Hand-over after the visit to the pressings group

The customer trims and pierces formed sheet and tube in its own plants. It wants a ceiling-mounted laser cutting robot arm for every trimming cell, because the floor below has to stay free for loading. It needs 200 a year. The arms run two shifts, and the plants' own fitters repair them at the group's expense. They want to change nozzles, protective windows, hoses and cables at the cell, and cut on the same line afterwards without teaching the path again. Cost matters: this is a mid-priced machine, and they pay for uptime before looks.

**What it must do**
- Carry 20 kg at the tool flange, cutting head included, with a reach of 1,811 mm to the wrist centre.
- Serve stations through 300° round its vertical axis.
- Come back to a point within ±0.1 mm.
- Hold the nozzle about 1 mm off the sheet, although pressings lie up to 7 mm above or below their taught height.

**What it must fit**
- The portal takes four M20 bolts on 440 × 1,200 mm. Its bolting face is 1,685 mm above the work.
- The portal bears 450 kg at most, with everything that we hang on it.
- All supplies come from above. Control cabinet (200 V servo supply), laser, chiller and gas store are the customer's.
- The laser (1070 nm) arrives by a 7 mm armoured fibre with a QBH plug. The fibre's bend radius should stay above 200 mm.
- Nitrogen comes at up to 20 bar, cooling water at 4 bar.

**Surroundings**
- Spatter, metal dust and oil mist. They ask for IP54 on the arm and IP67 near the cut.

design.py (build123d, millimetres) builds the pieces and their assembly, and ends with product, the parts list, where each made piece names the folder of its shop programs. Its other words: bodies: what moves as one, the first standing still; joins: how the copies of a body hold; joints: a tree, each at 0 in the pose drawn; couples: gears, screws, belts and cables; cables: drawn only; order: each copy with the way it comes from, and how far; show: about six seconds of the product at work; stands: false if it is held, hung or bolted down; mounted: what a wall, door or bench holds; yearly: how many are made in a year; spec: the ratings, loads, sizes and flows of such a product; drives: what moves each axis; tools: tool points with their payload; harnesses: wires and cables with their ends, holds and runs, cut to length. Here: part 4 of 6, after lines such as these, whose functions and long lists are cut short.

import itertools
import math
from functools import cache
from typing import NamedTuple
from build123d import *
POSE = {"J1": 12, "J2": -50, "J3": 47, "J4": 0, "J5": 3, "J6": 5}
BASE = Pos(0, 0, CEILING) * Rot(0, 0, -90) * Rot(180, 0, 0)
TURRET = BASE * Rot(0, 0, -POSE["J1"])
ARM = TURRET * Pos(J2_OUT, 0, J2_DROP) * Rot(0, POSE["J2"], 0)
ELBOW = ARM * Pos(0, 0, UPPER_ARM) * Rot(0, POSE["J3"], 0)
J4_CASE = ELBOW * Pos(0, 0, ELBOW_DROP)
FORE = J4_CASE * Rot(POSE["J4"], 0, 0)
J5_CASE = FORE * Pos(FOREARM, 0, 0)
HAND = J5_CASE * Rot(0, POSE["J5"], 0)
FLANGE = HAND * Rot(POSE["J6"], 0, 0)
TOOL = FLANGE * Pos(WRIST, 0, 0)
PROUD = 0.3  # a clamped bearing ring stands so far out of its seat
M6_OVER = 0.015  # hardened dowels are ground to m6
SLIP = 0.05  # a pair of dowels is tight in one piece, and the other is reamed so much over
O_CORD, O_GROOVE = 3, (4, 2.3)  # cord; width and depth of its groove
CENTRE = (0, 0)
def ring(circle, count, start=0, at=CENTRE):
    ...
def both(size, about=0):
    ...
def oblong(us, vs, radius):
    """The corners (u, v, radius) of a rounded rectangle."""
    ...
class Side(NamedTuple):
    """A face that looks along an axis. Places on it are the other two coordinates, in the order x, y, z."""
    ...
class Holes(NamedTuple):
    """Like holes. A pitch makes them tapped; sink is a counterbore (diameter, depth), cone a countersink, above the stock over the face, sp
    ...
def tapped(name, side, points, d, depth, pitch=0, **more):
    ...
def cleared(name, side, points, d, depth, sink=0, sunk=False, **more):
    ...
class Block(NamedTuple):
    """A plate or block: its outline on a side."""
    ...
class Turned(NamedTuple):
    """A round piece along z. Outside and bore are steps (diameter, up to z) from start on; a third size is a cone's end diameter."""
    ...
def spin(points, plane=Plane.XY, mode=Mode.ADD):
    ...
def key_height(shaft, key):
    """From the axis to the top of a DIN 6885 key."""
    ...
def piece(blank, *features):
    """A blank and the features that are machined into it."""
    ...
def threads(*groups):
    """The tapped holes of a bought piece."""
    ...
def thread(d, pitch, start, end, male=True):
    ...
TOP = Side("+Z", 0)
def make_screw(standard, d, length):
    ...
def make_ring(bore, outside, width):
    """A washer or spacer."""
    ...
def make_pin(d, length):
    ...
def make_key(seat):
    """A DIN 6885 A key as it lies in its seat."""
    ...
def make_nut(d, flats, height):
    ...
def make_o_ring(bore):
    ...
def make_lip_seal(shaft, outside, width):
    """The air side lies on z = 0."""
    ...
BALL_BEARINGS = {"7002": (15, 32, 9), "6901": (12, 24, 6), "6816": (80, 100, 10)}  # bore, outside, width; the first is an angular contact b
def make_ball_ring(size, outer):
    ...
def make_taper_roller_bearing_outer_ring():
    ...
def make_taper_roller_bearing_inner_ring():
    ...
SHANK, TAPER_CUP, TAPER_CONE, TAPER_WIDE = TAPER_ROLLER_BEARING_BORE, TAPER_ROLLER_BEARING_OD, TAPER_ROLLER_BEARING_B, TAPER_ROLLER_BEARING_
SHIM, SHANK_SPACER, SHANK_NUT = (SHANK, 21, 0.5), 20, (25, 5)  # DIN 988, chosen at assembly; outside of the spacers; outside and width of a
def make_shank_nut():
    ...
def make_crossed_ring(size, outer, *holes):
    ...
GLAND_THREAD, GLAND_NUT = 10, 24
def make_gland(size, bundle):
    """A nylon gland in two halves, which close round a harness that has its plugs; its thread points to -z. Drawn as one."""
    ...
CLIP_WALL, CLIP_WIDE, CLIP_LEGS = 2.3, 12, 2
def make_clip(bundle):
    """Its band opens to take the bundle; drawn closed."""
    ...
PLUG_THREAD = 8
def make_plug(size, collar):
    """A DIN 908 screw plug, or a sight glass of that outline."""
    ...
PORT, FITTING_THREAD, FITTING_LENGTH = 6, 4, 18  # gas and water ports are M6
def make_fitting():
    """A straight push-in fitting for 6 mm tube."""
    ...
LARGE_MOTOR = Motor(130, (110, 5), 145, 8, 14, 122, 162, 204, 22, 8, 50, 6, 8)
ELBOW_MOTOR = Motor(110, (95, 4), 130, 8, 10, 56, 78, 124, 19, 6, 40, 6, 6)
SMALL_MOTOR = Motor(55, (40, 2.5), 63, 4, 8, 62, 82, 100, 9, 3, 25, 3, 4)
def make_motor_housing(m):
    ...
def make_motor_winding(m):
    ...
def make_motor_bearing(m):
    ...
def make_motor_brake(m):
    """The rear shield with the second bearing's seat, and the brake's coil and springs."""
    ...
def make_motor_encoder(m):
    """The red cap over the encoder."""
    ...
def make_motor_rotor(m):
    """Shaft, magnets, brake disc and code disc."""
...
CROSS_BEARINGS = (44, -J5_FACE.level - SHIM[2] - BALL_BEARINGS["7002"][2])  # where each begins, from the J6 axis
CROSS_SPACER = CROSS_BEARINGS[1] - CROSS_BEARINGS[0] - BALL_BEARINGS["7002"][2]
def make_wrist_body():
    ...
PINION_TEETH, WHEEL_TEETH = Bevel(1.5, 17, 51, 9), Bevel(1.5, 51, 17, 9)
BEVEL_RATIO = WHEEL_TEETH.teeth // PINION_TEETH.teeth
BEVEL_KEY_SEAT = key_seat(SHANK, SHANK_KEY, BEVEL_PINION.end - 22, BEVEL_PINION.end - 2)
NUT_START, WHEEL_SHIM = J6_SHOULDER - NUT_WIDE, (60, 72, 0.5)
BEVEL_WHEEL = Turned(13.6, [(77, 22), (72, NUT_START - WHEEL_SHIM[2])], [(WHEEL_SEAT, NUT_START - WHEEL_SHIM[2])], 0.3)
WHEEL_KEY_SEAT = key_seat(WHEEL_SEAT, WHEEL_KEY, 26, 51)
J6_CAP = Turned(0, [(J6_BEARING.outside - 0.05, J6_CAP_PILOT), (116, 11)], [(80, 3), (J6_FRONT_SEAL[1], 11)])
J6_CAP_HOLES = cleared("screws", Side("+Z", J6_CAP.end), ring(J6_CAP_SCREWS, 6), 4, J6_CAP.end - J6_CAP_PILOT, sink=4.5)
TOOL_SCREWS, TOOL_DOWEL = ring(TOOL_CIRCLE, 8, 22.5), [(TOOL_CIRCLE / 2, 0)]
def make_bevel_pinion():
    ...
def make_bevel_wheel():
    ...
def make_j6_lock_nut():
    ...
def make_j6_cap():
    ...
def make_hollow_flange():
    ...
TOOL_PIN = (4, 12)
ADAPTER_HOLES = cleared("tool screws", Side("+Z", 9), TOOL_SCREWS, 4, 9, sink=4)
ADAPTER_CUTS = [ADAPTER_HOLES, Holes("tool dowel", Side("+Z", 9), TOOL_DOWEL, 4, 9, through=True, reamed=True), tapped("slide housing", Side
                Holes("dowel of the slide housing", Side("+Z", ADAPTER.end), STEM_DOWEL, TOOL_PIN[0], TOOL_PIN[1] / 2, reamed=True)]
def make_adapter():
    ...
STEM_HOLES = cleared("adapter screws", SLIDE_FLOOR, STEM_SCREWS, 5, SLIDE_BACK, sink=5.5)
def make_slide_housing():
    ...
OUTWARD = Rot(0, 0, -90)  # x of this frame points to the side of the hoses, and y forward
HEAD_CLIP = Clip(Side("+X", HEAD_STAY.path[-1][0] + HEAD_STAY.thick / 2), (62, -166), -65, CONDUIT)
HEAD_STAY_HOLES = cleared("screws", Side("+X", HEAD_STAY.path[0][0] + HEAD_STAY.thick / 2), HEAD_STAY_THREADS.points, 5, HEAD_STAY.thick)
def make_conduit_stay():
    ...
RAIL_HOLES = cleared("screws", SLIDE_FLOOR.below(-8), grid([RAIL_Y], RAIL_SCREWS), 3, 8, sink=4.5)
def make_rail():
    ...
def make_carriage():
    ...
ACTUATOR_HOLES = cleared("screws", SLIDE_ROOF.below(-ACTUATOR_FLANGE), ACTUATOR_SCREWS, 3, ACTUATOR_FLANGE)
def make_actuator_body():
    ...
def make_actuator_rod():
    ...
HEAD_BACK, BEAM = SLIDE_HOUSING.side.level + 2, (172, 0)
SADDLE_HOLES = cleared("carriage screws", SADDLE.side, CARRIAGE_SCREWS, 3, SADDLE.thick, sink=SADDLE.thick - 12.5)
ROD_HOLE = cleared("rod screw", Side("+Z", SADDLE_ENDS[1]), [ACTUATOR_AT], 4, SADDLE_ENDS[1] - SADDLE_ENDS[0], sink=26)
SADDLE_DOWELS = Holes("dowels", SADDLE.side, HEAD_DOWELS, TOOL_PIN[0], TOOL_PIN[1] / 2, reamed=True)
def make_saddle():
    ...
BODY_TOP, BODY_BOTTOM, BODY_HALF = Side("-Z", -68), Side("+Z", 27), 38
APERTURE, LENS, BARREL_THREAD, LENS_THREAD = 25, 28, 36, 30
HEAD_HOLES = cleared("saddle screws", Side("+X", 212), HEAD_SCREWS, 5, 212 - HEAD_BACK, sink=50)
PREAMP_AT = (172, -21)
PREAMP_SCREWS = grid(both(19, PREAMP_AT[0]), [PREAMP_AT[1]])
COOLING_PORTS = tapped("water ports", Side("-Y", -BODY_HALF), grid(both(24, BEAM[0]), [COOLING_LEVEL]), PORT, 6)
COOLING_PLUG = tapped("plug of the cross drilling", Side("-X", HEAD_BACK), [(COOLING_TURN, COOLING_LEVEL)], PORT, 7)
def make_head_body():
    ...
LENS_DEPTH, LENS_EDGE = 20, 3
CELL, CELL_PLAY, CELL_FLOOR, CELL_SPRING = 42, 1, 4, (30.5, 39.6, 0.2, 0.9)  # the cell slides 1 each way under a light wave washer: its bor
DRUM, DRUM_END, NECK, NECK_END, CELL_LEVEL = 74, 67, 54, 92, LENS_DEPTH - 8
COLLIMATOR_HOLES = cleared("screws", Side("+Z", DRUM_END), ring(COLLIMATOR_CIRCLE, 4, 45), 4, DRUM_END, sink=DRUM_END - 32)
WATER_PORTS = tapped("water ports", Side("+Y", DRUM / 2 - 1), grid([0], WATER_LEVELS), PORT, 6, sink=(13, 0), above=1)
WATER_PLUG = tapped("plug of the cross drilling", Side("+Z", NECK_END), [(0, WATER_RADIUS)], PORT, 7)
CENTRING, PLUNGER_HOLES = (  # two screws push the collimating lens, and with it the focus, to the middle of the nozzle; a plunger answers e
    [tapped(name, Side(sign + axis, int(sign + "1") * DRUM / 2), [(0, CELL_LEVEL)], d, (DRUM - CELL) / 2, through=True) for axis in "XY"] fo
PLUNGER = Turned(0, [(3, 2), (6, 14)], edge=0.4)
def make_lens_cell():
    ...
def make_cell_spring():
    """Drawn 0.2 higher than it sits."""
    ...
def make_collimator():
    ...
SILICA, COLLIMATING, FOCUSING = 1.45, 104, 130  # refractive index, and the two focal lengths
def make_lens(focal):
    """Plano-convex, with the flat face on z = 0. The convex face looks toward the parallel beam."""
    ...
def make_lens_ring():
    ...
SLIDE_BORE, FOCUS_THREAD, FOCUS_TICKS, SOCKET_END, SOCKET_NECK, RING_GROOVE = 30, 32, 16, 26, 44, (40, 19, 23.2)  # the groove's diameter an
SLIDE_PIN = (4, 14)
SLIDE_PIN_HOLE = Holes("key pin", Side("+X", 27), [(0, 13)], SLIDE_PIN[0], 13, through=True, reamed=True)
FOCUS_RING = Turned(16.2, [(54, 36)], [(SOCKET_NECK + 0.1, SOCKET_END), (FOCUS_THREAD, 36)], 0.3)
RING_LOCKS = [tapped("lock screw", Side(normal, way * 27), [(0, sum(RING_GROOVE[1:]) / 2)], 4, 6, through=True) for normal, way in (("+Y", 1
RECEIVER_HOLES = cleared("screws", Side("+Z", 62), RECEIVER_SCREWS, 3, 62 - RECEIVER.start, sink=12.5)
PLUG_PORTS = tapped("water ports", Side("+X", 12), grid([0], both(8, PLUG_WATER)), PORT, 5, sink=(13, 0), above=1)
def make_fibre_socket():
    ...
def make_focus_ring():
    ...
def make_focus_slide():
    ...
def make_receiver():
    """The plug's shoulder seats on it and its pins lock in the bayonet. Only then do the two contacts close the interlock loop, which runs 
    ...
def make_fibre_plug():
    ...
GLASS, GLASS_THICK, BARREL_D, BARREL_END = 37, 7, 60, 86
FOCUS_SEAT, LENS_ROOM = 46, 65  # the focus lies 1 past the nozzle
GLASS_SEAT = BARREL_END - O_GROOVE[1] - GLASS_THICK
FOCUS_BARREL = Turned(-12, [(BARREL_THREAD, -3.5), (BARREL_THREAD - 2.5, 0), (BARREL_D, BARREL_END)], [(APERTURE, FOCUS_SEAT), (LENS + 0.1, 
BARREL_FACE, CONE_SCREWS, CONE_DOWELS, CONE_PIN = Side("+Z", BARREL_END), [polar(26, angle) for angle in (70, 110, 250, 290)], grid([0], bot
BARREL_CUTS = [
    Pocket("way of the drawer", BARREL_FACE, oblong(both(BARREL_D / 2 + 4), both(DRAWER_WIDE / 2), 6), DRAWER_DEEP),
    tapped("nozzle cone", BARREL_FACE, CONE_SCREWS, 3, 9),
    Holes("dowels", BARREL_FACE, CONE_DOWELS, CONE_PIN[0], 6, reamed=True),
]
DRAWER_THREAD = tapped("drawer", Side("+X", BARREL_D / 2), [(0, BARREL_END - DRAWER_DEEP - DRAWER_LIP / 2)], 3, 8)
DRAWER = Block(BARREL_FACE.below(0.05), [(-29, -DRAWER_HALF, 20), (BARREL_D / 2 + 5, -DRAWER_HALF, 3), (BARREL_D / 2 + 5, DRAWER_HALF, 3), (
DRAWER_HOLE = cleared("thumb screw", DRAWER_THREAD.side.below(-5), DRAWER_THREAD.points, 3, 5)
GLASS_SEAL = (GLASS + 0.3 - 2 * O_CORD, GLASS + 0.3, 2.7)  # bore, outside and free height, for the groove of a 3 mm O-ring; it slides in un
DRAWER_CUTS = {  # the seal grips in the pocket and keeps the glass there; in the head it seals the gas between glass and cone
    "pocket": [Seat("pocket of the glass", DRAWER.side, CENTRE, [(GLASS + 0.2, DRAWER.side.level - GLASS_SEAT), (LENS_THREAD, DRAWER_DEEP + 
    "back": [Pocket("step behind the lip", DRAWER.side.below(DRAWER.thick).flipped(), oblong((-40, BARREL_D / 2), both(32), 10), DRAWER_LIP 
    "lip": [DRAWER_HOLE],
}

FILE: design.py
THUMB_SCREW = Turned(-10, [(3, 0), (9, 4)], edge=0.3)


def make_focus_barrel():
    return piece(FOCUS_BARREL, *BARREL_CUTS, DRAWER_THREAD)


def make_glass_drawer():
    return milled(DRAWER, DRAWER_CUTS)


def make_glass_seal():
    """Its lips open toward the gas, and are drawn as they stand free."""
    bore, outside, high = GLASS_SEAL
    half = [(outside, high / 2 - 0.3), (bore + 1, high / 2), (bore, high / 2 - 0.2), (bore, high / 2 - 0.6), (outside - 2, high / 2 - 0.8)]
    with BuildPart() as ring_seal:
        spin(half + [(d, -z) for d, z in half[::-1]])
    return ring_seal.part


NUT_THREAD, CONE_END, CONE_FLANGE, CERAMIC, CERAMIC_PIN = 32, 41, 5, 26, (2, 6)  # cone, ring nut and nozzle taper as one
NOZZLE_CONE = Turned(0, [(BARREL_D, CONE_FLANGE), (46, 22), (46, CONE_END - 10, 41), (NUT_THREAD - 2, CONE_END - 7.5), (NUT_THREAD, CONE_END + 2.5)], [(APERTURE, 15), (APERTURE, 21, 13), (13, CONE_END), (CERAMIC + 0.04, CONE_END + 2.5)])
NOZZLE_CONE_THREADS = [thread(NUT_THREAD, 1, CONE_END - 7.5, NOZZLE_CONE.end)]
CONE_HOLES = cleared("screws", Side("+Z", CONE_FLANGE), CONE_SCREWS, 3, CONE_FLANGE)
CONE_REAMED = Holes("dowels", CONE_HOLES.side, CONE_DOWELS, CONE_PIN[0] + SLIP, CONE_FLANGE, through=True, reamed=True)
GAS_PORT_TURN = -50
GAS_PORT = tapped("gas port", Side("-Y", -22, Rot(0, 0, GAS_PORT_TURN)), [(0, 12)], PORT, 11, through=True, sink=(13, 0), above=1)
SENSOR_LEVEL, CONTACT_AT = 24, (0, -9.8)
SENSOR_PORT = tapped("sensor socket", Side("-Y", -16), [(0, SENSOR_LEVEL)], 5, 5, sink=(13, 0), above=7)  # blind: it stops short of the gas
CONTACT_WAY = Holes("way of the contact pin", Side("+Z", CONE_END), [CONTACT_AT], 3, CONE_END - SENSOR_LEVEL)
CERAMIC_DOWEL = Holes("pin of the ceramic", CONTACT_WAY.side, [(0, -CONTACT_AT[1])], CERAMIC_PIN[0], CERAMIC_PIN[1] / 2, reamed=True)
CONTACT_PIN = Turned(SENSOR_LEVEL + 0.65, [(1.3, SENSOR_LEVEL + 3), (CONTACT_WAY.d - 0.05, CONE_END)], edge=0.1)


def make_nozzle_cone():
    return piece(NOZZLE_CONE, CONE_HOLES, CONE_REAMED, GAS_PORT, SENSOR_PORT, CONTACT_WAY, CERAMIC_DOWEL)


NOZZLE_THREAD = 14
INSULATOR = Turned(0, [(CERAMIC, 5), (21, 11)], [(NOZZLE_THREAD, 11)])
INSULATOR_HOLE = Holes("pin", Side("-Z", 0), CERAMIC_DOWEL.points, CERAMIC_PIN[0] + 0.1, 3.5)
RING_NUT = Turned(-9, [(40, -2), (40, 9, 30)], [(NUT_THREAD, 3), (CERAMIC + 0.6, 5), (21.8, 9)])  # knurled
RING_NUT_THREAD = thread(NUT_THREAD, 1, RING_NUT.start, 0.5, False)
NOZZLE = Turned(-7, [(NOZZLE_THREAD, -2), (NOZZLE_THREAD - 1.5, 0), (27, 4), (27, 39, 3.5)], [(9, 20), (9, 21.2, 5), (5, 33), (5, 33.9, 2), (2, 39)], 0.3)
NOZZLE_SCREW = thread(NOZZLE_THREAD, 1, NOZZLE.start, -2)


def make_ring_nut():
    return piece(RING_NUT)


def make_nozzle():
    return piece(NOZZLE)


PREAMP = Block(Side("-Y", -BODY_HALF - 18), oblong(both(24, PREAMP_AT[0]), both(16, PREAMP_AT[1]), 3), 18)
PREAMP_SOCKETS = PREAMP.side.level + 7
PREAMP_HOLES = cleared("screws", PREAMP.side, PREAMP_SCREWS, 3, PREAMP.thick, sink=8)
SENSOR_SOCKET = Turned(-7.2, [(1.3, -SENSOR_PORT.depth), (5, 0), (9, 3), (6.2, 9)], edge=0.2)


def make_preamplifier():
    return piece(PREAMP, PREAMP_HOLES)


# ======================================================================== where the parts go


def facing(side, at, other, turn=0):
    """A place on a side, with x toward another place."""
    return Plane(side.point(at), side.point(other) - side.point(at), side.plane().z_dir).location * Rot(0, 0, turn)


def seats(frame, *groups):
    """Where the heads of screws bear, or the collars of plugs."""
    return [frame * holes.side.place(at, holes.sink[1] if holes.sink else 0) for holes in groups for at in holes.points]


def up(height):
    return Pos(0, 0, height)


def in_groove(frame, groove):
    return frame * groove.side.place(groove.at, O_GROOVE[1] / 2)


OVER = Rot(180, 0, 0)
ALONG = Side("+X", 0).place()  # lays a turned piece along x
END_PANELS, SIDE_PANELS = [BASE, BASE * Rot(0, 0, 180)], [BASE * Rot(0, 0, -90), BASE * Rot(0, 0, 90)]
BALANCER, SLING = BASE * Pos(*CORD_AT, ARM_LEVEL), BASE * Pos(*CORD_AT, HANGER_DROP) * Rot(0, 0, HANGER_TURN)
UNION_AT = seats(SIDE_PANELS[0], UNION_HOLE)[0]
STOP_PINS, ZERO = [BASE * BASE_DECK.place((0, -STOP_RADIUS)), TURRET * J2_WALL.place(J2_STOP_AT)], BASE * BASE_DECK.place((0, STOP_RADIUS))
ELBOW_STOP = ELBOW * J3_STOP_FACE.place() * Rot(0, 0, J3_STOP_TURN)
SOCKETS = [BASE * CONNECTOR_PLATE.side.place((0, s.height)) for s in CABINET_SOCKETS]
BATTERY, ENCODER_BOARD = BASE * CONNECTOR_PLATE.side.place((0, BATTERY_HEIGHT)), BASE * BAR_TOP.place(BOARD_AT, -BOARD_LIFT)
DOG, ABEAM, SLANT = TURRET * TURRET_FACE.place(DOG_AT), TURRET * Rot(0, 0, -90), ELBOW * IN_ELBOW

J1_CARRIER, J1_CASE = BASE * J1_FACE.place(), TURRET * J1_FACE.place()
J2_CARRIER, J2_CASE = ARM * J2_OUTPUT.place(), TURRET * J2_OUTPUT.place(J2_AT)
J3_CARRIER, J3_CASE = ARM * J3_OUTPUT.place(J3_AT), ELBOW * J3_OUTPUT.place()

LARGE_MOTORS = [TURRET * J1_MOTOR_FACE.place(J1_MOTOR_AT) * Rot(0, 0, 90), TURRET * J2_MOTOR_FACE.place(J2_AT) * Rot(0, 0, 180)]
J3_MOTOR = ELBOW * J3_MOTOR_FACE.place() * Rot(0, 0, 180)
SMALL_MOTORS = [SLANT * J4_PLATE.side.place(J4_MOTOR_AT) * Rot(0, 0, 90), *(FORE * FOREARM_END.flipped().place(at) for at in MOTORS_AT)]
LARGE_ROTORS = [TURRET * J1_MOTOR_FACE.place(J1_MOTOR_AT), LARGE_MOTORS[1]]
SMALL_ROTORS = [SLANT * facing(J4_PLATE.side, J4_MOTOR_AT, J4_PINION_AT), *(FORE * facing(FOREARM_END.flipped(), *pair) for pair in zip(MOTORS_AT, SHAFTS_AT))]

J1_INPUT = TURRET * facing(J1_FACE, CENTRE, J1_MOTOR_AT, 180 / J1_WHEEL.teeth)
J1_GEAR = J1_INPUT * up(J1_SLEEVE.end)
J4_SHAFT = SLANT * facing(TOP, J4_PINION_AT, J4_MOTOR_AT, 180 / J4_WHEEL.teeth)
DRIVE_SHAFTS = [FORE * facing(WRIST_FACE, *pair, 180 / DRIVE_WHEEL.teeth) for pair in zip(SHAFTS_AT, MOTORS_AT)]
J4_OUTER, J4_INNER = J4_CASE * J4_FRONT.place(), FORE * J4_FRONT.place()
J4_GEAR, REAR = FORE * J4_FRONT.below(SPINDLE_FLANGE).flipped().place(), J4_CASE * J4_BACK.place()
J5_SEAT, TRUNNION, CROSS_SHAFT = J5_CASE * J5_FACE.place(), HAND * J5_FACE.place(), HAND * Side("-Y", 0).place() * Rot(0, 0, -BEVEL_RATIO * POSE["J6"])
J6_GEAR = CROSS_SHAFT * up(-J5_FACE.level)
J5_LID, J6_LID, J6_SPINDLE = J5_CASE * J5_OUTER.place(), HAND * J6_FRONT.place(), FLANGE * ALONG
STEM, DRUM_FOOT, BARREL = TOOL * ALONG, TOOL * BODY_TOP.place(BEAM), TOOL * BODY_BOTTOM.place(BEAM)
FIBRE_END = DRUM_FOOT * up(NECK_END)
PLUG_END = FIBRE_END * Rot(0, 0, 90)
LENS_SEATS = [DRUM_FOOT * up(LENS_DEPTH) * OVER, BARREL * up(FOCUS_SEAT)]
CONE = BARREL * up(BARREL_END)
TIP = CONE * up(CONE_END + INSULATOR.end)

GLANDS = [ARM * J2_HUB_FACE.place(), ARM * J3_HUB_FACE.place(J3_AT)]
INNER_GLAND = seats(FORE, BAY_GLAND)[0]
FITTINGS = [*seats(DRUM_FOOT, WATER_PORTS), *seats(CONE, GAS_PORT), *seats(PLUG_END, PLUG_PORTS), *seats(TOOL, COOLING_PORTS)]
ON_CELL = [DRUM_FOOT * up(CELL_LEVEL) * Side(holes.side.normal, 0).place(depth=-CELL / 2) for holes in (*CENTRING, *PLUNGER_HOLES)]
ARM_CLIPS = [BASE * BAR_CLIPS[0].place, ABEAM * OUTRIGGER_CLIP.place, ELBOW * ELBOW_CLIP.place]
SHOULDER_CLIPS = [BASE * BAR_CLIPS[1].place, TURRET * MAST_CLIPS[1].place]
CONDUIT_CLIPS = [TURRET * MAST_CLIPS[0].place, TOOL * OUTWARD * HEAD_CLIP.place]
FIBRE_CLIP = BASE * TOP_CLIPS[1].place
LINES_CLIP, WRIST_CLIP, MEMBER_CLIP = BASE * TOP_CLIPS[0].place, REAR * STAY_CLIP.place, BASE * SUPPLY_CLIP.place

LARGE_WASHER, SMALL_WASHER, SHANK_WASHER, FOOT_WASHER = (8.4, 30, 4), (4.3, 14, 2), (5.3, 20, 3), (17, 30, 3)  # bore, outside, thickness
LARGE_END = LARGE_ROTORS[0] * up(J1_PINION.start) * OVER
SMALL_ENDS = [rotor * up(SMALL_PINION.start) * OVER for rotor in SMALL_ROTORS]
SHANK_ENDS = [J4_SHAFT * up(J4_WHEEL_LEVEL + J4_WHEEL.end), J6_GEAR * up(J6_RING.end)]


class Screws(NamedTuple):
    standard: str
    d: int
    length: int
    places: list


CAP, BUTTON, SUNK, GRUB = "ISO4762", "ISO7380", "ISO10642", "ISO4026"
ON_CLIP, ON_LUG = up(CLIP_LEGS), up(1)
LOCK_WASHER = (5.3, 10, 0.6)  # DIN 6797 A: its teeth bite through the coat
EARTH_POINTS = [place * up(LOCK_WASHER[2]) for place in seats(BASE, MEMBER_EARTH, BASE_EARTH)]
SCREWS = {
    "Foot bolt": Screws(CAP, 16, 70, seats(BASE, FOOT_HOLES)),
    "Panel screw": Screws(BUTTON, 6, 12, [place for panel in END_PANELS for place in seats(panel, END_PANEL_HOLES)]),
    "Service cover screw": Screws(BUTTON, 6, 12, seats(END_PANELS[1], SERVICE_COVER_HOLES)),
    "Supply clip screw": Screws(CAP, 5, 10, [MEMBER_CLIP * ON_CLIP]),
    "Cleat screw": Screws(CAP, 6, 50, seats(BASE, CLEAT_HOLES)),
    "Pipe screw": Screws(GRUB, 6, 10, [seats(BASE, CLEAT_LOCK)[0] * up(PIPE_OUT + CABLE_PIPE / 2 + 10 - CLEAT_FRONT.level)]),
    "Regulator bracket screw": Screws(CAP, 6, 12, seats(BASE, REGULATOR_BRACKET_HOLES)),
    "Regulator stay screw": Screws(CAP, 5, 12, seats(SIDE_PANELS[0], UNION_PANEL_HOLE) + seats(BASE, BRACKET_STAY_HOLE)),
    "Regulator screw": Screws(CAP, 5, 30, seats(BASE, REGULATOR_HOLES)),
    "Balancer arm screw": Screws(CAP, 6, 12, seats(BASE, BALANCER_ARM_HOLES[0])),
    "Zero block screw": Screws(CAP, ZERO_THREAD, 25, seats(ZERO, ZERO_HOLES)),
    "Line stay screw": Screws(CAP, 6, 12, seats(BASE, LINE_STAY_HOLES)),
    "Connector plate screw": Screws(CAP, 5, 12, seats(BASE, PLATE_HOLES)),
    "Socket screw": Screws(CAP, 4, 8, [place for socket, s in zip(SOCKETS, CABINET_SOCKETS) for place in seats(socket, s.holes)] + seats(BATTERY, BATTERY_HOLES)),
    "Cable bar screw": Screws(CAP, 5, 10, seats(BASE, BAR_HOLES)),
    "Earth screw": Screws(CAP, 5, 8, [place * ON_LUG for place in EARTH_POINTS]),
    "Board screw": Screws(CAP, 3, 12, seats(ENCODER_BOARD, BOARD_HOLES)),
    "Base clip screw": Screws(CAP, 5, 8, [clip * ON_CLIP for clip in (ARM_CLIPS[0], SHOULDER_CLIPS[0], LINES_CLIP, FIBRE_CLIP)]),
    "J1 carrier bolt": Screws(CAP, 10, 40, seats(BASE, J1_HUB_HOLES)),
    "J1 case bolt": Screws(CAP, 8, 40, seats(J1_CASE, J1_CASE_HOLES)),
    "Centre gear screw": Screws(SUNK, 5, 25, seats(J1_GEAR, CENTRE_GEAR_HOLES)),
    "J1 pinion screw": Screws(CAP, 8, 20, [LARGE_END * up(LARGE_WASHER[2])]),
    "J1 motor bolt": Screws(CAP, 8, 25, seats(LARGE_MOTORS[0], LARGE_MOTOR.bolt_holes)),
    "Stop dog bolt": Screws(CAP, 8, 50, [DOG * up(STOP_DOG.bore[0][1])]),
    "Bracket screw": Screws(CAP, 6, 12, seats(TURRET, LINE_BRACKET_HOLES, COVER_BRACKET_HOLES) + seats(ABEAM, OUTRIGGER_HOLES)),
    "Turret clip screw": Screws(CAP, 5, 8, [clip * ON_CLIP for clip in (CONDUIT_CLIPS[0], SHOULDER_CLIPS[1], ARM_CLIPS[1])]),
    "Shoulder cover screw": Screws(BUTTON, 5, 8, seats(TURRET, COVER_HOLES, COVER_TOP_HOLE)),
    "J2 case bolt": Screws(CAP, 10, 65, seats(TURRET, J2_CASE_HOLES)),
    "J2 carrier bolt": Screws(CAP, 10, 70, seats(J2_CARRIER, J2_HUB_HOLES)),
    "J2 input screw": Screws(GRUB, 6, 8, [seats(LARGE_ROTORS[1], J2_HUB_SCREW)[0] * up(key_height(LARGE_MOTOR.shaft, LARGE_MOTOR.key) + 8 - J2_HUB_SCREW.side.level)]),
    "J2 motor bolt": Screws(CAP, 8, 25, seats(LARGE_MOTORS[1], LARGE_MOTOR.bolt_holes)),
    "J3 carrier bolt": Screws(CAP, 8, 60, seats(J3_CARRIER, J3_HUB_HOLES)),
    "J3 case bolt": Screws(CAP, 6, 55, seats(ELBOW, J3_CASE_HOLES)),
    "J3 input screw": Screws(GRUB, 6, 8, [seats(J3_MOTOR, J3_HUB_SCREW)[0] * up(key_height(ELBOW_MOTOR.shaft, ELBOW_MOTOR.key) + 8 - J3_HUB_SCREW.side.level)]),
    "J3 stop screw": Screws(CAP, 8, 25, seats(ELBOW_STOP, J3_STOP_HOLES)),
    "Elbow clip screw": Screws(CAP, 5, 10, [ARM_CLIPS[2] * ON_CLIP]),
    "J3 motor bolt": Screws(CAP, 8, 25, seats(J3_MOTOR, ELBOW_MOTOR.bolt_holes)),
    "J4 bearing screw": Screws(CAP, 5, 25, seats(J4_OUTER, J4_OUTER_HOLES)),
    "J4 ring gear screw": Screws(CAP, 5, 55, [place * up(BONDED_SEAL[2]) for place in seats(J4_GEAR, J4_RING_HOLES)]),
    "J4 housing screw": Screws(CAP, 5, 40, seats(SLANT, J4_PLATE_HOLES)),
    "J4 motor bolt": Screws(CAP, 4, 16, seats(SMALL_MOTORS[0], SMALL_MOTOR.bolt_holes)),
    "J4 cover screw": Screws(BUTTON, 4, 8, seats(ELBOW * IN_GUARD, *GUARD_HOLES)),
    "Rear cap screw": Screws(CAP, 4, 16, seats(REAR, REAR_CAP_HOLES)),
    "Stay screw": Screws(CAP, 4, 8, seats(REAR, STAY_HOLES)),
    "Pinion screw": Screws(CAP, 4, 10, [end * up(SMALL_WASHER[2]) for end in SMALL_ENDS]),
    "Shank screw": Screws(CAP, 5, 12, [end * up(SHANK_WASHER[2]) for end in SHANK_ENDS]),
    "Wrist motor bolt": Screws(CAP, 4, 16, [place for motor in SMALL_MOTORS[1:] for place in seats(motor, SMALL_MOTOR.bolt_holes)]),
    "Stay clip screw": Screws(CAP, 5, 6, [WRIST_CLIP * ON_CLIP]),
    "Forearm cover screw": Screws(BUTTON, 4, 10, seats(FORE, FOREARM_COVER_HOLES)),
    "Wrist bolt": Screws(CAP, 6, 45, seats(FORE, WRIST_BOLT_HOLES)),
    "Motor plate screw": Screws(CAP, 5, 16, seats(FORE, WRIST_PLATE_HOLES)),
    "Carrier screw": Screws(CAP, 5, 45, seats(FORE, CARRIER_HOLES)),
    "Clamp ring screw": Screws(SUNK, 4, 10, seats(J5_SEAT, J5_CLAMP_HOLES)),
    "Gear cover screw": Screws(BUTTON, 4, 12, seats(FORE, GEAR_COVER_HOLES)),
    "J5 ring gear screw": Screws(SUNK, 4, 16, seats(TRUNNION, J5_RING_HOLES)),
    "J6 cap screw": Screws(CAP, 4, 12, seats(J6_LID, J6_CAP_HOLES)),
    "Tool screw": Screws(CAP, 4, 10, seats(STEM, ADAPTER_HOLES)),
    "Stem screw": Screws(CAP, 5, 20, seats(TOOL, STEM_HOLES)),
    "Conduit stay screw": Screws(CAP, 5, 12, seats(TOOL * OUTWARD, HEAD_STAY_HOLES)),
    "Rail screw": Screws(CAP, 3, 12, seats(TOOL, RAIL_HOLES)),
    "Actuator screw": Screws(CAP, 3, 12, seats(TOOL, ACTUATOR_HOLES)),
    "Head clip screw": Screws(CAP, 5, 8, [CONDUIT_CLIPS[1] * ON_CLIP]),
    "Carriage screw": Screws(CAP, 3, 16, seats(TOOL, SADDLE_HOLES)),
    "Rod screw": Screws(CAP, 4, 30, seats(TOOL, ROD_HOLE)),
    "Head screw": Screws(CAP, 5, 40, seats(TOOL, HEAD_HOLES)),
    "Collimator screw": Screws(CAP, 4, 40, seats(DRUM_FOOT, COLLIMATOR_HOLES)),
    "Water plug": Screws(GRUB, PORT, 6, seats(DRUM_FOOT, WATER_PLUG) + seats(TOOL, COOLING_PLUG)),
    "Centring screw": Screws(GRUB, 5, 16, [place * up(16) for place in ON_CELL[:2]]),
    "Focus lock screw": Screws(GRUB, 4, 8, [place * up(RING_GROOVE[0] / 2 + 8 - FOCUS_RING.outside[0][0] / 2) for place in seats(FIBRE_END, *RING_LOCKS)]),
    "Receiver screw": Screws(CAP, 3, 10, seats(PLUG_END, RECEIVER_HOLES)),
    "Cone screw": Screws(CAP, 3, 12, seats(CONE, CONE_HOLES)),
    "Preamplifier screw": Screws(CAP, 3, 16, seats(TOOL, PREAMP_HOLES)),
}


def screws(name):
    return [place * make_screw(*SCREWS[name][:3]) for place in SCREWS[name].places]


def at_each(places, part):
    return [place * part for place in places]


def dowels(frame, holes, size, play=0, over=0):
    """Pins that stand that far off the floors of their holes."""
    return at_each([frame * holes.side.place(at, holes.depth - play) for at in holes.points], make_pin(size[0] + over, size[1]))


def motor_bearings(m, motors):
    return at_each([motor * up(z) for motor in motors for z in (1, m.stator_end)], make_motor_bearing(m))


def reducer_bearings(r, case):
    return at_each([case * up(z) for z in (r.cheek - RACE_WIDE, r.length - r.cheek)], make_reducer_bearing(r))


def reducer_discs(r, carrier):
    return at_each([carrier * Pos(ECCENTRIC, 0, r.cheek + 1), carrier * Pos(-ECCENTRIC, 0, r.cheek + 2 + r.disc)], make_reducer_disc(r))


def reducer_cranks(r, carrier):
    return at_each([carrier * Pos(*at) for at in ring(r.crank_circle, 3)], make_reducer_crank(r))


CROSS_RINGS = [CROSS_SHAFT * up(z) for z in CROSS_BEARINGS]
SHAFT_BEARINGS = [shaft * up(DRIVE_SHAFT.start) for shaft in DRIVE_SHAFTS]
CONES = [J4_SHAFT * up(J4_BEARINGS), J4_SHAFT * up(J4_WHEEL_LEVEL) * OVER, *(shaft * place for shaft in DRIVE_SHAFTS for place in (up(HEAD_SEAT) * OVER, up(NUT_SEAT)))]
CUPS = [cone * up(TAPER_WIDE) * OVER for cone in CONES]
SHIMS = [*(place * up(-SHIM[2]) for place in (*CONES[::2], CROSS_RINGS[0])), J6_GEAR * up(-SHIM[2])]

J4_SPACER, PINION_SPACER = ((SHANK + 0.1, SHANK_SPACER, wall + 2 * (TAPER_WIDE - TAPER_CONE)) for wall in (J4_BETWEEN, BETWEEN_CUPS))
CROSS_SPACERS = (SHANK + 0.1, SHANK_SPACER, CROSS_SPACER), (27, BALL_BEARINGS["7002"][1] - 0.1, CROSS_SPACER)
SHAFT_PIN = (CROSS_PIN, 14)
PLUGS = [*seats(TURRET, J1_GREASE, J2_GREASE), *seats(ELBOW, ELBOW_GREASE), seats(REAR, J4_OIL)[0], seats(FORE, WRIST_OIL)[0]]
HOSE_BUSHES = [BASE * side.place(GAS_WAY_AT) for side in (MEMBER_TOP, WEB.side)]
SIGHT_GLASSES = [seats(REAR, J4_OIL)[1], seats(FORE, WRIST_OIL)[1]]

if __name__ == "__main__":
    assembly = Compound(children=[
        BASE * make_overhead_member(),  # Overhead member-1
        BASE * make_member_web(),  # Member web-1
        *at_each([BASE * Pos(0, y, 0) for y in RIBS_AT], make_member_rib()),  # Member rib
        *at_each([BASE, BASE * Rot(0, 0, 180)], make_mounting_pad()),  # Mounting pad
        *dowels(BASE, PAD_CUTS[1]._replace(points=FOOT_DOWELS), FOOT_PIN),  # Foot dowel
        *at_each(HOSE_BUSHES, piece(HOSE_BUSH)),  # Hose bush
        BASE * make_line_stay(),  # Line stay-1
        END_PANELS[0] * make_front_panel(),  # Front panel-1
        END_PANELS[1] * make_rear_panel(),  # Rear panel-1
        END_PANELS[1] * make_service_cover(),  # Service cover-1
        SIDE_PANELS[0] * make_union_panel(),  # Union panel-1
        SIDE_PANELS[1] * make_side_panel(),  # Side panel-1
        BASE * make_cable_cleat(),  # Cable cleat-1
        BASE * make_cable_pipe(),  # Cable pipe-1
        BASE * make_regulator_bracket(),  # Regulator bracket-1
        BASE * up(REGULATOR_AT[1]) * Rot(90, 0, 0) * make_regulator_stay(),  # Regulator stay-1
        BASE * make_gas_regulator(),  # Gas regulator-1
        UNION_AT * make_gas_union(),  # Gas union-1
        UNION_AT * up(-PANEL) * OVER * make_nut(UNION, 17, 4),  # Union nut-1
        BASE * make_balancer_arm(),  # Balancer arm-1
        BALANCER * make_balancer(),  # Balancer-1
        BALANCER * up(-MEMBER_THICK) * OVER * make_nut(8, 13, 6.8),  # Balancer nut-1
        SLING * make_line_hanger(),  # Line hanger-1
        *at_each([BASE * WEB_TOP.place(at) for at in FOOT_BOLTS], make_ring(*FOOT_WASHER)),  # Foot washer
        *at_each([BASE * WEB_TOP.place(at, -FOOT_WASHER[2]) for at in FOOT_BOLTS], make_nut(16, 24, 14.8)),  # Foot nut

        BASE * make_base(),  # Base-1
        BASE * make_cable_tube(),  # Cable tube-1
        STOP_PINS[0] * make_stop_pin(),  # Stop pin-1
        STOP_PINS[0] * piece(PIN_BUFFER),  # Pin buffer-1
        STOP_PINS[1] * make_j2_stop_pin(),  # J2 stop pin-1
        STOP_PINS[1] * piece(J2_BUFFER),  # J2 pin buffer-1
        ZERO * make_zero_block(),  # Zero block-1
        BASE * make_connector_plate(),  # Connector plate-1
        SOCKETS[0] * make_socket(SIGNAL_SOCKET),  # Encoder socket-1
        SOCKETS[1] * make_socket(POWER_SOCKET),  # Motor socket-1
        BATTERY * make_battery_box(),  # Battery box-1
        BASE * make_cable_bar(),  # Cable bar-1
        ENCODER_BOARD * make_encoder_board(),  # Encoder board-1
        *at_each([ENCODER_BOARD * Pos(*at, -BOARD_LIFT) for at in BOARD_SCREWS], make_ring(3.2, 6, BOARD_LIFT)),  # Board spacer

        in_groove(BASE, J1_O_RING) * make_o_ring(J1_O_RING.bore),  # J1 carrier O-ring-1
        *dowels(BASE, J1_DOWELS, J1_REDUCER.dowel[:2], 0.5, M6_OVER),  # J1 carrier dowel
        J1_CARRIER * make_reducer_carrier(J1_REDUCER, J1_HUB_THREADS),  # J1 reducer carrier-1
        J1_CASE * make_reducer_case(J1_REDUCER, J1_CASE_HOLES),  # J1 reducer case-1
        *reducer_bearings(J1_REDUCER, J1_CASE),  # J1 reducer bearing
        *reducer_discs(J1_REDUCER, J1_CARRIER),  # J1 reducer disc
        *reducer_cranks(J1_REDUCER, J1_CARRIER),  # J1 reducer crank
        J1_INPUT * make_j1_sleeve(),  # J1 reducer sleeve-1
        J1_GEAR * make_centre_gear(),  # Centre gear-1
        J1_GEAR * up(J1_BEARING_LIFT) * make_ball_ring("6816", False),  # Centre bearing inner ring-1
        J1_GEAR * up(J1_BEARING_LIFT) * make_ball_ring("6816", True),  # Centre bearing outer ring-1
        TURRET * up(GEAR_ROOF + 21) * OVER * make_lip_seal(*J1_SEAL),  # J1 seal-1
        LARGE_ROTORS[0] * make_j1_pinion(),  # J1 pinion-1
        LARGE_END * make_ring(*LARGE_WASHER),  # J1 pinion washer-1

        TURRET * make_turret(),  # Turret-1
        DOG * make_stop_dog(),  # Stop dog-1
        TURRET * make_cover_bracket(),  # Cover bracket-1
        TURRET * make_line_bracket(),  # Line bracket-1
        ABEAM * make_outrigger(),  # Outrigger-1
        TURRET * make_shoulder_cover(),  # Shoulder cover-1
        *at_each([in_groove(TURRET, groove) for groove in (J1_MOTOR_O_RING, J2_MOTOR_O_RING)], make_o_ring(J1_MOTOR_O_RING.bore)),  # Large motor O-ring
        *at_each(LARGE_MOTORS, make_motor_housing(LARGE_MOTOR)),  # Large motor housing
        *at_each(LARGE_MOTORS, make_motor_winding(LARGE_MOTOR)),  # Large motor stator
        *motor_bearings(LARGE_MOTOR, LARGE_MOTORS),  # Large motor bearing
        *at_each(LARGE_MOTORS, make_motor_brake(LARGE_MOTOR)),  # Large motor brake
        *at_each(LARGE_MOTORS, make_motor_encoder(LARGE_MOTOR)),  # Large motor encoder
        *at_each(LARGE_ROTORS, make_motor_rotor(LARGE_MOTOR)),  # Large motor rotor

        J2_CARRIER * make_reducer_carrier(J2_REDUCER, J2_HUB_HOLES),  # J2 reducer carrier-1
        J2_CASE * make_reducer_case(J2_REDUCER, J2_CASE_THREADS),  # J2 reducer case-1
        *reducer_bearings(J2_REDUCER, J2_CASE),  # J2 reducer bearing
        *reducer_discs(J2_REDUCER, J2_CARRIER),  # J2 reducer disc
        *reducer_cranks(J2_REDUCER, J2_CARRIER),  # J2 reducer crank
        LARGE_ROTORS[1] * make_input_gear(LARGE_MOTOR, J2_INPUT),  # J2 reducer input gear-1
        in_groove(ARM, J2_O_RING) * make_o_ring(J2_O_RING.bore),  # J2 carrier O-ring-1
        ARM * make_upper_arm(),  # Upper arm-1
        ARM * CORE_FACE.place(CORE_AT) * piece(CORE_PLUG),  # Core plug-1
        *dowels(ARM, J2_DOWELS, J2_REDUCER.dowel[:2], 0.5, M6_OVER),  # J2 carrier dowel
        *dowels(ARM, J3_DOWELS, J3_REDUCER.dowel[:2], 0.5, M6_OVER),  # J3 carrier dowel
        in_groove(ARM, J3_O_RING) * make_o_ring(J3_O_RING.bore),  # J3 carrier O-ring-1
        J3_CARRIER * make_reducer_carrier(J3_REDUCER, J3_HUB_HOLES),  # J3 reducer carrier-1
        J3_CASE * make_reducer_case(J3_REDUCER, J3_CASE_THREADS),  # J3 reducer case-1
        *reducer_bearings(J3_REDUCER, J3_CASE),  # J3 reducer bearing
        *reducer_discs(J3_REDUCER, J3_CARRIER),  # J3 reducer disc
        *reducer_cranks(J3_REDUCER, J3_CARRIER),  # J3 reducer crank
        J3_MOTOR * make_input_gear(ELBOW_MOTOR, J3_INPUT),  # J3 reducer input gear-1

        ELBOW * make_elbow_housing(),  # Elbow housing-1
        ELBOW_STOP * make_j3_stop(),  # J3 stop-1
        *dowels(ELBOW, ELBOW_CUTS["reducer side"][-1], J3_STOP_PIN, over=M6_OVER),  # J3 stop dowel
        *at_each(seats(ELBOW_STOP, *BUFFER_THREADS), piece(Turned(-BUFFER_STUD, [(6, 0), LUG_BUFFER]))),  # Lug buffer
        in_groove(ELBOW, J3_MOTOR_O_RING) * make_o_ring(J3_MOTOR_O_RING.bore),  # J3 motor O-ring-1
        J3_MOTOR * make_motor_housing(ELBOW_MOTOR),  # J3 motor housing-1
        J3_MOTOR * make_motor_winding(ELBOW_MOTOR),  # J3 motor stator-1
        *motor_bearings(ELBOW_MOTOR, [J3_MOTOR]),  # J3 motor bearing
        J3_MOTOR * make_motor_brake(ELBOW_MOTOR),  # J3 motor brake-1
        J3_MOTOR * make_motor_encoder(ELBOW_MOTOR),  # J3 motor encoder-1
        J3_MOTOR * make_motor_rotor(ELBOW_MOTOR),  # J3 motor rotor-1
        *at_each(SMALL_MOTORS, make_motor_housing(SMALL_MOTOR)),  # Wrist motor housing
        *at_each(SMALL_MOTORS, make_motor_winding(SMALL_MOTOR)),  # Wrist motor stator
        *motor_bearings(SMALL_MOTOR, SMALL_MOTORS),  # Wrist motor bearing
        *at_each(SMALL_MOTORS, make_motor_brake(SMALL_MOTOR)),  # Wrist motor brake
        *at_each(SMALL_MOTORS, make_motor_encoder(SMALL_MOTOR)),  # Wrist motor encoder
        *at_each(SMALL_ROTORS, make_motor_rotor(SMALL_MOTOR)),  # Wrist motor rotor
        *at_each(SMALL_ROTORS, make_wrist_pinion()),  # Wrist pinion
        *at_each(SMALL_ENDS, make_ring(*SMALL_WASHER)),  # Pinion washer

        SLANT * make_j4_pinion_housing(),  # J4 pinion housing-1
        SLANT * make_j4_motor_plate(),  # J4 motor plate-1
        ELBOW * IN_GUARD * make_j4_motor_cover(),  # J4 motor cover-1
        J4_SHAFT * make_j4_hypoid_pinion(),  # J4 hypoid pinion-1
        J4_SHAFT * make_key(J4_KEY_SEAT),  # J4 key-1
        J4_SHAFT * up(J4_WHEEL_LEVEL) * make_j4_wheel(),  # J4 wheel-1
        *at_each(SHANK_ENDS, make_ring(*SHANK_WASHER)),  # Shank washer
        *at_each(CUPS, make_taper_roller_bearing_inner_ring()),  # Pinion bearing inner ring
        *at_each(CUPS, make_taper_roller_bearing_outer_ring()),  # Pinion bearing outer ring
        *at_each(SHIMS, make_ring(*SHIM)),  # Shim
        CONES[0] * up(TAPER_CONE) * make_ring(*J4_SPACER),  # J4 spacer-1
        *dowels(SLANT, J4_HOUSING_CUTS["gear side"][-1], J4_PIN),  # J4 dowel
        J4_GEAR * make_j4_ring_gear(),  # J4 ring gear-1
        FORE * ALONG * make_j4_spindle(),  # J4 spindle-1
        J4_INNER * make_crossed_ring(J4_BEARING, False, J4_INNER_HOLES),  # J4 bearing inner ring-1
        J4_OUTER * make_crossed_ring(J4_BEARING, True, J4_OUTER_HOLES),  # J4 bearing outer ring-1
        *at_each(seats(J4_GEAR, J4_RING_HOLES), make_ring(*BONDED_SEAL)),  # Bonded seal
        J4_OUTER * up(-1) * OVER * make_lip_seal(*J4_FRONT_SEAL),  # J4 front seal-1
        REAR * up(REAR_CAP.bore[0][1]) * OVER * make_lip_seal(*J4_REAR_SEAL),  # J4 rear seal-1
        REAR * make_rear_cap(),  # Rear cap-1
        REAR * make_harness_stay(),  # Harness stay-1

        FORE * make_forearm(),  # Forearm-1
        FORE * make_forearm_cover(),  # Forearm cover-1
        FORE * make_wrist_motor_plate(),  # Wrist motor plate-1
        *at_each([FORE * WRIST_FACE.place(at, (PLATE + DOWEL[1]) / 2) for at in WRIST_DOWELS], make_pin(*DOWEL)),  # Wrist dowel
        FORE * make_wrist_arm(),  # Wrist arm-1
        *at_each(DRIVE_SHAFTS, make_drive_shaft()),  # Drive shaft
        *at_each(DRIVE_SHAFTS, make_drive_wheel()),  # Drive wheel
        *at_each(DRIVE_SHAFTS, make_key(KEY_SEAT)),  # Drive key
        *at_each([shaft * PIN_HOLE.side.place(PIN_HOLE.points[0], 0.5) * OVER for shaft in DRIVE_SHAFTS], make_pin(*SHAFT_PIN)),  # Cross pin
        *at_each(SHAFT_BEARINGS, make_ball_ring("6901", False)),  # Shaft bearing inner ring
        *at_each(SHAFT_BEARINGS, make_ball_ring("6901", True)),  # Shaft bearing outer ring
        FORE * make_pinion_carrier(),  # Pinion carrier-1
        *dowels(FORE, CARRIER_DOWEL_HOLES, CARRIER_PIN),  # Carrier dowel
        *at_each([cone * up(TAPER_CONE) for cone in CONES[2::2]], make_ring(*PINION_SPACER)),  # Pinion spacer
        *at_each([cone * up(-SHANK_NUT[1]) for cone in CONES[3::2]], make_shank_nut()),  # Pinion nut
        DRIVE_SHAFTS[0] * make_hypoid_pinion(J5_HYPOID),  # J5 hypoid pinion-1
        DRIVE_SHAFTS[1] * make_hypoid_pinion(J6_HYPOID),  # J6 hypoid pinion-1
        TRUNNION * OVER * make_crossed_ring(J5_BEARING, False),  # J5 bearing inner ring-1
        J5_SEAT * OVER * make_crossed_ring(J5_BEARING, True),  # J5 bearing outer ring-1
        J5_SEAT * make_j5_clamp_ring(),  # J5 clamp ring-1
        J5_CASE * J5_INNER.flipped().place() * make_lip_seal(*J5_SEAL),  # J5 seal-1
        FORE * make_gear_cover(),  # Gear cover-1
        TRUNNION * make_j5_ring_gear(),  # J5 ring gear-1
        *at_each([TRUNNION * Pos(*at, -J5_PIN[1] / 2 - PROUD) for at in J5_GEAR_DOWELS], make_pin(*J5_PIN)),  # J5 dowel
        J6_GEAR * make_j6_ring_gear(),  # J6 ring gear-1
        HAND * make_wrist_body(),  # Wrist body-1
        TRUNNION * up(-J5_BEARING.width) * OVER * make_seal_sleeve(),  # Seal sleeve-1
        *at_each(CROSS_RINGS, make_ball_ring("7002", False)),  # Cross shaft bearing inner ring
        *at_each(CROSS_RINGS, make_ball_ring("7002", True)),  # Cross shaft bearing outer ring
        CROSS_RINGS[1] * OVER * make_ring(*CROSS_SPACERS[0]),  # Inner spacer-1
        CROSS_RINGS[1] * OVER * make_ring(*CROSS_SPACERS[1]),  # Outer spacer-1
        CROSS_SHAFT * make_bevel_pinion(),  # Bevel pinion-1
        CROSS_SHAFT * make_key(BEVEL_KEY_SEAT),  # J6 key-1
        J6_SPINDLE * make_bevel_wheel(),  # Bevel wheel-1
        J6_SPINDLE * make_key(WHEEL_KEY_SEAT),  # Wheel key-1
        J6_SPINDLE * up(BEVEL_WHEEL.end) * make_ring(*WHEEL_SHIM),  # Wheel shim-1
        J6_SPINDLE * up(NUT_START) * make_j6_lock_nut(),  # J6 lock nut-1
        J6_SPINDLE * up(J6_SHOULDER) * make_crossed_ring(J6_BEARING, False),  # J6 bearing inner ring-1
        J6_LID * OVER * make_crossed_ring(J6_BEARING, True),  # J6 bearing outer ring-1
        J6_LID * make_j6_cap(),  # J6 cap-1
        J6_LID * up(J6_CAP.end) * OVER * make_lip_seal(*J6_FRONT_SEAL),  # J6 front seal-1
        HAND * J6_BACK.flipped().place() * make_lip_seal(*J6_REAR_SEAL),  # J6 rear seal-1
        J6_SPINDLE * make_hollow_flange(),  # Hollow flange-1

        STEM * make_adapter(),  # Adapter-1
        STEM * Pos(*TOOL_DOWEL[0], -5) * make_pin(*TOOL_PIN),  # Tool dowel-1
        *dowels(STEM, ADAPTER_CUTS[-1], TOOL_PIN),  # Stem dowel
        *dowels(TOOL, SADDLE_DOWELS, TOOL_PIN),  # Saddle dowel
        TOOL * make_slide_housing(),  # Slide housing-1
        TOOL * OUTWARD * make_conduit_stay(),  # Conduit stay-1
        TOOL * make_rail(),  # Rail-1
        TOOL * make_carriage(),  # Carriage-1
        TOOL * make_actuator_body(),  # Actuator body-1
        TOOL * make_actuator_rod(),  # Actuator rod-1
        TOOL * make_saddle(),  # Saddle-1
        TOOL * make_head_body(),  # Head body-1
        DRUM_FOOT * make_collimator(),  # Collimator-1
        LENS_SEATS[0] * make_lens_cell(),  # Lens cell-1
        DRUM_FOOT * make_cell_spring(),  # Cell spring-1
        *at_each(ON_CELL[2:], piece(PLUNGER)),  # Plunger
        LENS_SEATS[0] * make_lens(COLLIMATING),  # Collimating lens-1
        LENS_SEATS[1] * up(LENS_EDGE) * OVER * make_lens(FOCUSING),  # Focusing lens-1
        *at_each([seat * up(LENS_EDGE) for seat in LENS_SEATS], make_lens_ring()),  # Lens ring
        FIBRE_END * make_fibre_socket(),  # Fibre socket-1
        FIBRE_END * make_focus_ring(),  # Focus ring-1
        FIBRE_END * make_focus_slide(),  # Focus slide-1
        seats(FIBRE_END, SLIDE_PIN_HOLE)[0] * OVER * make_pin(*SLIDE_PIN),  # Key pin-1
        PLUG_END * make_receiver(),  # Fibre receiver-1
        PLUG_END * make_fibre_plug(),  # Fibre plug-1
        BARREL * make_focus_barrel(),  # Focus barrel-1
        BARREL * make_glass_drawer(),  # Glass drawer-1
        seats(BARREL, DRAWER_HOLE)[0] * piece(THUMB_SCREW),  # Thumb screw-1
        BARREL * piece(Turned(GLASS_SEAT, [(GLASS, GLASS_SEAT + GLASS_THICK)], edge=0.2)),  # Cover glass-1
        CONE * up(-O_GROOVE[1] / 2) * make_glass_seal(),  # Glass O-ring-1
        CONE * make_nozzle_cone(),  # Nozzle cone-1
        *dowels(BARREL, BARREL_CUTS[-1], CONE_PIN),  # Cone dowel
        *dowels(CONE, CERAMIC_DOWEL, CERAMIC_PIN),  # Ceramic pin
        CONE * up(CONE_END) * piece(INSULATOR, INSULATOR_HOLE),  # Insulator-1
        CONE * up(CONE_END) * make_ring_nut(),  # Ring nut-1
        TIP * make_nozzle(),  # Nozzle-1

        TOOL * make_preamplifier(),  # Preamplifier-1
        seats(CONE, SENSOR_PORT)[0] * piece(SENSOR_SOCKET),  # Sensor socket-1
        CONE * Pos(*CONTACT_AT) * piece(CONTACT_PIN),  # Contact pin-1
        *at_each(FITTINGS, make_fitting()),  # Push-in fitting

        *at_each(PLUGS, make_plug(10, 14)),  # Screw plug
        *at_each(SIGHT_GLASSES, make_plug(10, 14)),  # Sight glass
        *at_each(GLANDS, make_gland(ARM_GLAND, ARM_BUNDLE)),  # Arm gland
        INNER_GLAND * make_gland(WRIST_GLAND, WRIST_BUNDLE),  # Wrist gland-1
        *at_each(ARM_CLIPS, make_clip(ARM_BUNDLE)),  # Arm clip
        *at_each(SHOULDER_CLIPS, make_clip(SHOULDER_BUNDLE)),  # Shoulder clip
        *at_each(CONDUIT_CLIPS, make_clip(CONDUIT)),  # Conduit clip
        FIBRE_CLIP * make_clip(FIBRE),  # Fibre clip-1
        LINES_CLIP * make_clip(HEAD_BUNDLE),  # Lines clip-1
        WRIST_CLIP * make_clip(WRIST_BUNDLE),  # Wrist clip-1
        MEMBER_CLIP * make_clip(SUPPLY_BUNDLE),  # Supply clip-1
        *at_each(seats(BASE, MEMBER_EARTH, BASE_EARTH), make_ring(*LOCK_WASHER)),  # Earth lock washer

        *screws("Foot bolt"),  # Foot bolt
        *screws("Panel screw"),  # Panel screw
        *screws("Service cover screw"),  # Service cover screw
        *screws("Supply clip screw"),  # Supply clip screw
        *screws("Cleat screw"),  # Cleat screw
        *screws("Pipe screw"),  # Pipe screw
        *screws("Regulator bracket screw"),  # Regulator bracket screw
        *screws("Regulator stay screw"),  # Regulator stay screw
        *screws("Regulator screw"),  # Regulator screw
        *screws("Balancer arm screw"),  # Balancer arm screw
        *screws("Zero block screw"),  # Zero block screw
        *screws("Line stay screw"),  # Line stay screw
        *screws("Connector plate screw"),  # Connector plate screw
        *screws("Socket screw"),  # Socket screw
        *screws("Cable bar screw"),  # Cable bar screw
        *screws("Earth screw"),  # Earth screw
        *screws("Board screw"),  # Board screw
        *screws("Base clip screw"),  # Base clip screw
        *screws("J1 carrier bolt"),  # J1 carrier bolt
        *screws("J1 case bolt"),  # J1 case bolt
        *screws("Centre gear screw"),  # Centre gear screw
        *screws("J1 pinion screw"),  # J1 pinion screw
        *screws("J1 motor bolt"),  # J1 motor bolt
        *screws("Stop dog bolt"),  # Stop dog bolt
        *screws("Bracket screw"),  # Bracket screw
        *screws("Turret clip screw"),  # Turret clip screw
        *screws("Shoulder cover screw"),  # Shoulder cover screw
        *screws("J2 case bolt"),  # J2 case bolt
        *screws("J2 carrier bolt"),  # J2 carrier bolt
        *screws("J2 input screw"),  # J2 input screw
        *screws("J2 motor bolt"),  # J2 motor bolt
        *screws("J3 carrier bolt"),  # J3 carrier bolt
        *screws("J3 case bolt"),  # J3 case bolt
        *screws("J3 input screw"),  # J3 input screw
        *screws("J3 stop screw"),  # J3 stop screw
        *screws("Elbow clip screw"),  # Elbow clip screw
        *screws("J3 motor bolt"),  # J3 motor bolt
        *screws("J4 bearing screw"),  # J4 bearing screw
        *screws("J4 ring gear screw"),  # J4 ring gear screw
        *screws("J4 housing screw"),  # J4 housing screw
        *screws("J4 motor bolt"),  # J4 motor bolt
        *screws("J4 cover screw"),  # J4 cover screw
        *screws("Rear cap screw"),  # Rear cap screw
        *screws("Pinion screw"),  # Pinion screw
        *screws("Shank screw"),  # Shank screw
        *screws("Wrist motor bolt"),  # Wrist motor bolt
        *screws("Stay screw"),  # Stay screw
        *screws("Stay clip screw"),  # Stay clip screw
        *screws("Forearm cover screw"),  # Forearm cover screw
        *screws("Wrist bolt"),  # Wrist bolt
        *screws("Motor plate screw"),  # Motor plate screw
        *screws("Carrier screw"),  # Carrier screw
        *screws("Clamp ring screw"),  # Clamp ring screw
        *screws("Gear cover screw"),  # Gear cover screw
        *screws("J5 ring gear screw"),  # J5 ring gear screw
        *screws("J6 cap screw"),  # J6 cap screw
        *screws("Tool screw"),  # Tool screw
        *screws("Stem screw"),  # Stem screw
        *screws("Conduit stay screw"),  # Conduit stay screw
        *screws("Rail screw"),  # Rail screw
        *screws("Actuator screw"),  # Actuator screw
        *screws("Head clip screw"),  # Head clip screw
        *screws("Carriage screw"),  # Carriage screw
        *screws("Rod screw"),  # Rod screw
        *screws("Head screw"),  # Head screw
        *screws("Collimator screw"),  # Collimator screw
        *screws("Water plug"),  # Water plug
        *screws("Centring screw"),  # Centring screw
        *screws("Focus lock screw"),  # Focus lock screw
        *screws("Receiver screw"),  # Receiver screw
        *screws("Cone screw"),  # Cone screw
        *screws("Preamplifier screw"),  # Preamplifier screw
    ])


# ======================================================================== pieces

YELLOW, DARK, BLACK, ORANGE, RED = "#ecd926 paint", "#34363c paint", "#1b1b1d paint", "#e8942f paint", "#b8283c plastic"
SILVER, STEEL, BLACKENED = "aluminium", "steel", "blackened steel"
IRON, CAST_ALLOY, ALLOY, MILD, GEAR_STEEL, SHAFT_STEEL, STAINLESS = "ductile iron", "aluminium A356", "aluminium 6061-T6", "mild steel S235", "case-hardening steel 16MnCr5", "steel C45", "stainless steel 304"


def made(material, finishes):
    return {name: {"folder": name.lower().replace(" ", "_"), "material": material, "finish": finish} for name, finish in finishes.items()}


def bought(what, grams=0, finish=STEEL, material="steel", **more):
    return {"bought": what, "finish": finish, "material": material, **({"grams": grams} if grams else {}), **more}


def rubber(what):
    return bought(what, finish="black rubber", material="rubber NBR")


def seal(size):
    return rubber("rotary shaft seal {} x {} x {}, type A, nbr".format(*size))


def motor_pieces(name, m, what, grams):
    shares = {"housing": (0.22, BLACK), "stator": (0.37, "copper"), "bearing": (0.01, STEEL), "brake": (0.18, BLACK), "encoder": (0.03, RED), "rotor": (0.18, STEEL)}
    parts = {f"{name} motor {part}": bought(what, round(share * grams), finish) for part, (share, finish) in shares.items()}
    parts[f"{name} motor housing"]["material"], parts[f"{name} motor encoder"]["material"] = "aluminium", "PBT-GF30"
    parts[f"{name} motor rotor"]["threads"] = threads(m.shaft_hole)
    return parts


def reducer_pieces(axis, r, newton_metres, grams, drive, tapped_parts):
    what = f"cycloidal reducer {r.outside}, {r.ratio}:1, {newton_metres} N m, with main bearings, oil seal and case O-ring"
    shares = {"case": 0.33, "carrier": 0.36, "bearing": 0.03, "disc": 0.09, "crank": 0.015, drive: 0.025}
    parts = {f"{axis} reducer {part}": bought(what, round(share * grams), BLACKENED if part == "case" else STEEL) for part, share in shares.items()}
    for part, holes in tapped_parts.items():
        parts[f"{axis} reducer {part}"]["threads"] = threads(holes)
    return parts


def bearing_pieces(name, what, grams=0):
    return {f"{name} bearing {which} ring": bought(what, grams // 2, BLACKENED if name == "J4" else STEEL) for which in ("inner", "outer")}


def crossed_name(size):
    return f"crossed roller bearing {size.bore} x {size.outside} x {size.width}, sealed"


def clip_piece(bundle):
    return bought(f"cushioned cable clamp for {bundle} mm, one M5 screw", finish=BLACKENED)


def gland_piece(size):
    return bought(f"split cable gland M{size} x 1.5, nylon, IP67", finish="black plastic", material="PA6", threads=[thread(size, 1.5, 0, -GLAND_THREAD)])


# The hypoid and bevel sets are bought cut, case-hardened and lapped; shims set each pinion's depth
HYPOID = {axis: f"hypoid gear set {h.teeth}:{h.starts}, lapped pair" for axis, h in (("J4", J4_HYPOID), ("J5", J5_HYPOID), ("J6", J6_HYPOID))}
BEVELS = f"bevel gear set {WHEEL_TEETH.teeth}:{PINION_TEETH.teeth}, module {WHEEL_TEETH.module}, lapped pair"
GUIDE, ACTUATOR = "miniature profile rail 12 with long carriage", "servo ball-screw actuator 26, 24 V 20 W, 17 mm stroke, with encoder and brake"
PLUG_SCREW = [thread(10, 1, 0, -PLUG_THREAD)]

PIECES = {
    **made(IRON, {"Base": DARK, "Turret": YELLOW, "Upper arm": YELLOW}),
    **made(CAST_ALLOY, {"Elbow housing": YELLOW, "Forearm": YELLOW, "Wrist arm": BLACK, "Wrist body": BLACK}),
    **made(MILD, {**dict.fromkeys(("Overhead member", "Member web", "Member rib", "Mounting pad", "Balancer arm"), ORANGE), **dict.fromkeys(("Cable pipe", "Conduit stay", "Cover bracket", "Line bracket", "Outrigger", "Harness stay", "J4 motor cover"), BLACK),
                  **dict.fromkeys(("Regulator bracket", "Regulator stay", "Connector plate", "Cable bar", "Line stay"), "zinc steel")}),
    **made(STAINLESS, dict.fromkeys(("Front panel", "Rear panel", "Service cover", "Union panel", "Side panel", "Ring nut"), "stainless steel")),
    **made("alloy steel 42CrMo4", {"Stop pin": BLACKENED, "J2 stop pin": BLACKENED, "Stop dog": YELLOW}),
    **made(SHAFT_STEEL, {"Zero block": BLACKENED, "J3 stop": BLACKENED,
                         **dict.fromkeys(("Cable tube", "J4 spindle", "Drive shaft", "Pinion carrier", "J5 clamp ring", "Seal sleeve", "Hollow flange", "J6 lock nut"), STEEL)}),
    **made(GEAR_STEEL, dict.fromkeys(("Centre gear", "J1 pinion", "J4 wheel", "Wrist pinion", "Drive wheel"), STEEL)),
    **made("ABS", {"Shoulder cover": YELLOW.replace("paint", "plastic")}),
    **made("aluminium 5052-H32", {"Forearm cover": YELLOW, "Gear cover": BLACK}),
    **made(ALLOY, {"J4 pinion housing": YELLOW, "Rear cap": YELLOW, **dict.fromkeys(("Cable cleat", "J4 motor plate", "Wrist motor plate", "J6 cap"), BLACK)}),
    **made(ALLOY, dict.fromkeys(("Adapter", "Slide housing", "Saddle", "Head body", "Collimator", "Lens cell", "Fibre socket", "Focus ring", "Focus slide", "Lens ring", "Focus barrel", "Glass drawer", "Nozzle cone"), SILVER)),
    **made("copper", {"Nozzle": "chrome"}),
    **made("PA12", {"Line hanger": "black plastic"}),
    **made("FR4", {"Encoder board": "green plastic"}),

    **motor_pieces("Large", LARGE_MOTOR, "AC servo motor 130, 200 V 2.7 kW, 12 N m (46 peak), 4500 rpm at most, with brake, absolute encoder and oil seal", 11500),
    **motor_pieces("J3", ELBOW_MOTOR, "AC servo motor 110, 200 V 1.2 kW, 4 N m (12 peak), 5000 rpm at most, with brake, absolute encoder and oil seal", 5000),
    **motor_pieces("Wrist", SMALL_MOTOR, "AC servo motor 55, 200 V 400 W, 1.3 N m (3.9 peak), 5000 rpm at most, with brake, absolute encoder and oil seal", 1400),
    **reducer_pieces("J1", J1_REDUCER, 980, 19500, "sleeve", {"carrier": J1_HUB_THREADS, "sleeve": J1_SLEEVE_THREADS}),
    **reducer_pieces("J2", J2_REDUCER, 1225, 13900, "input gear", {"case": J2_CASE_THREADS, "input gear": J2_HUB_SCREW}),
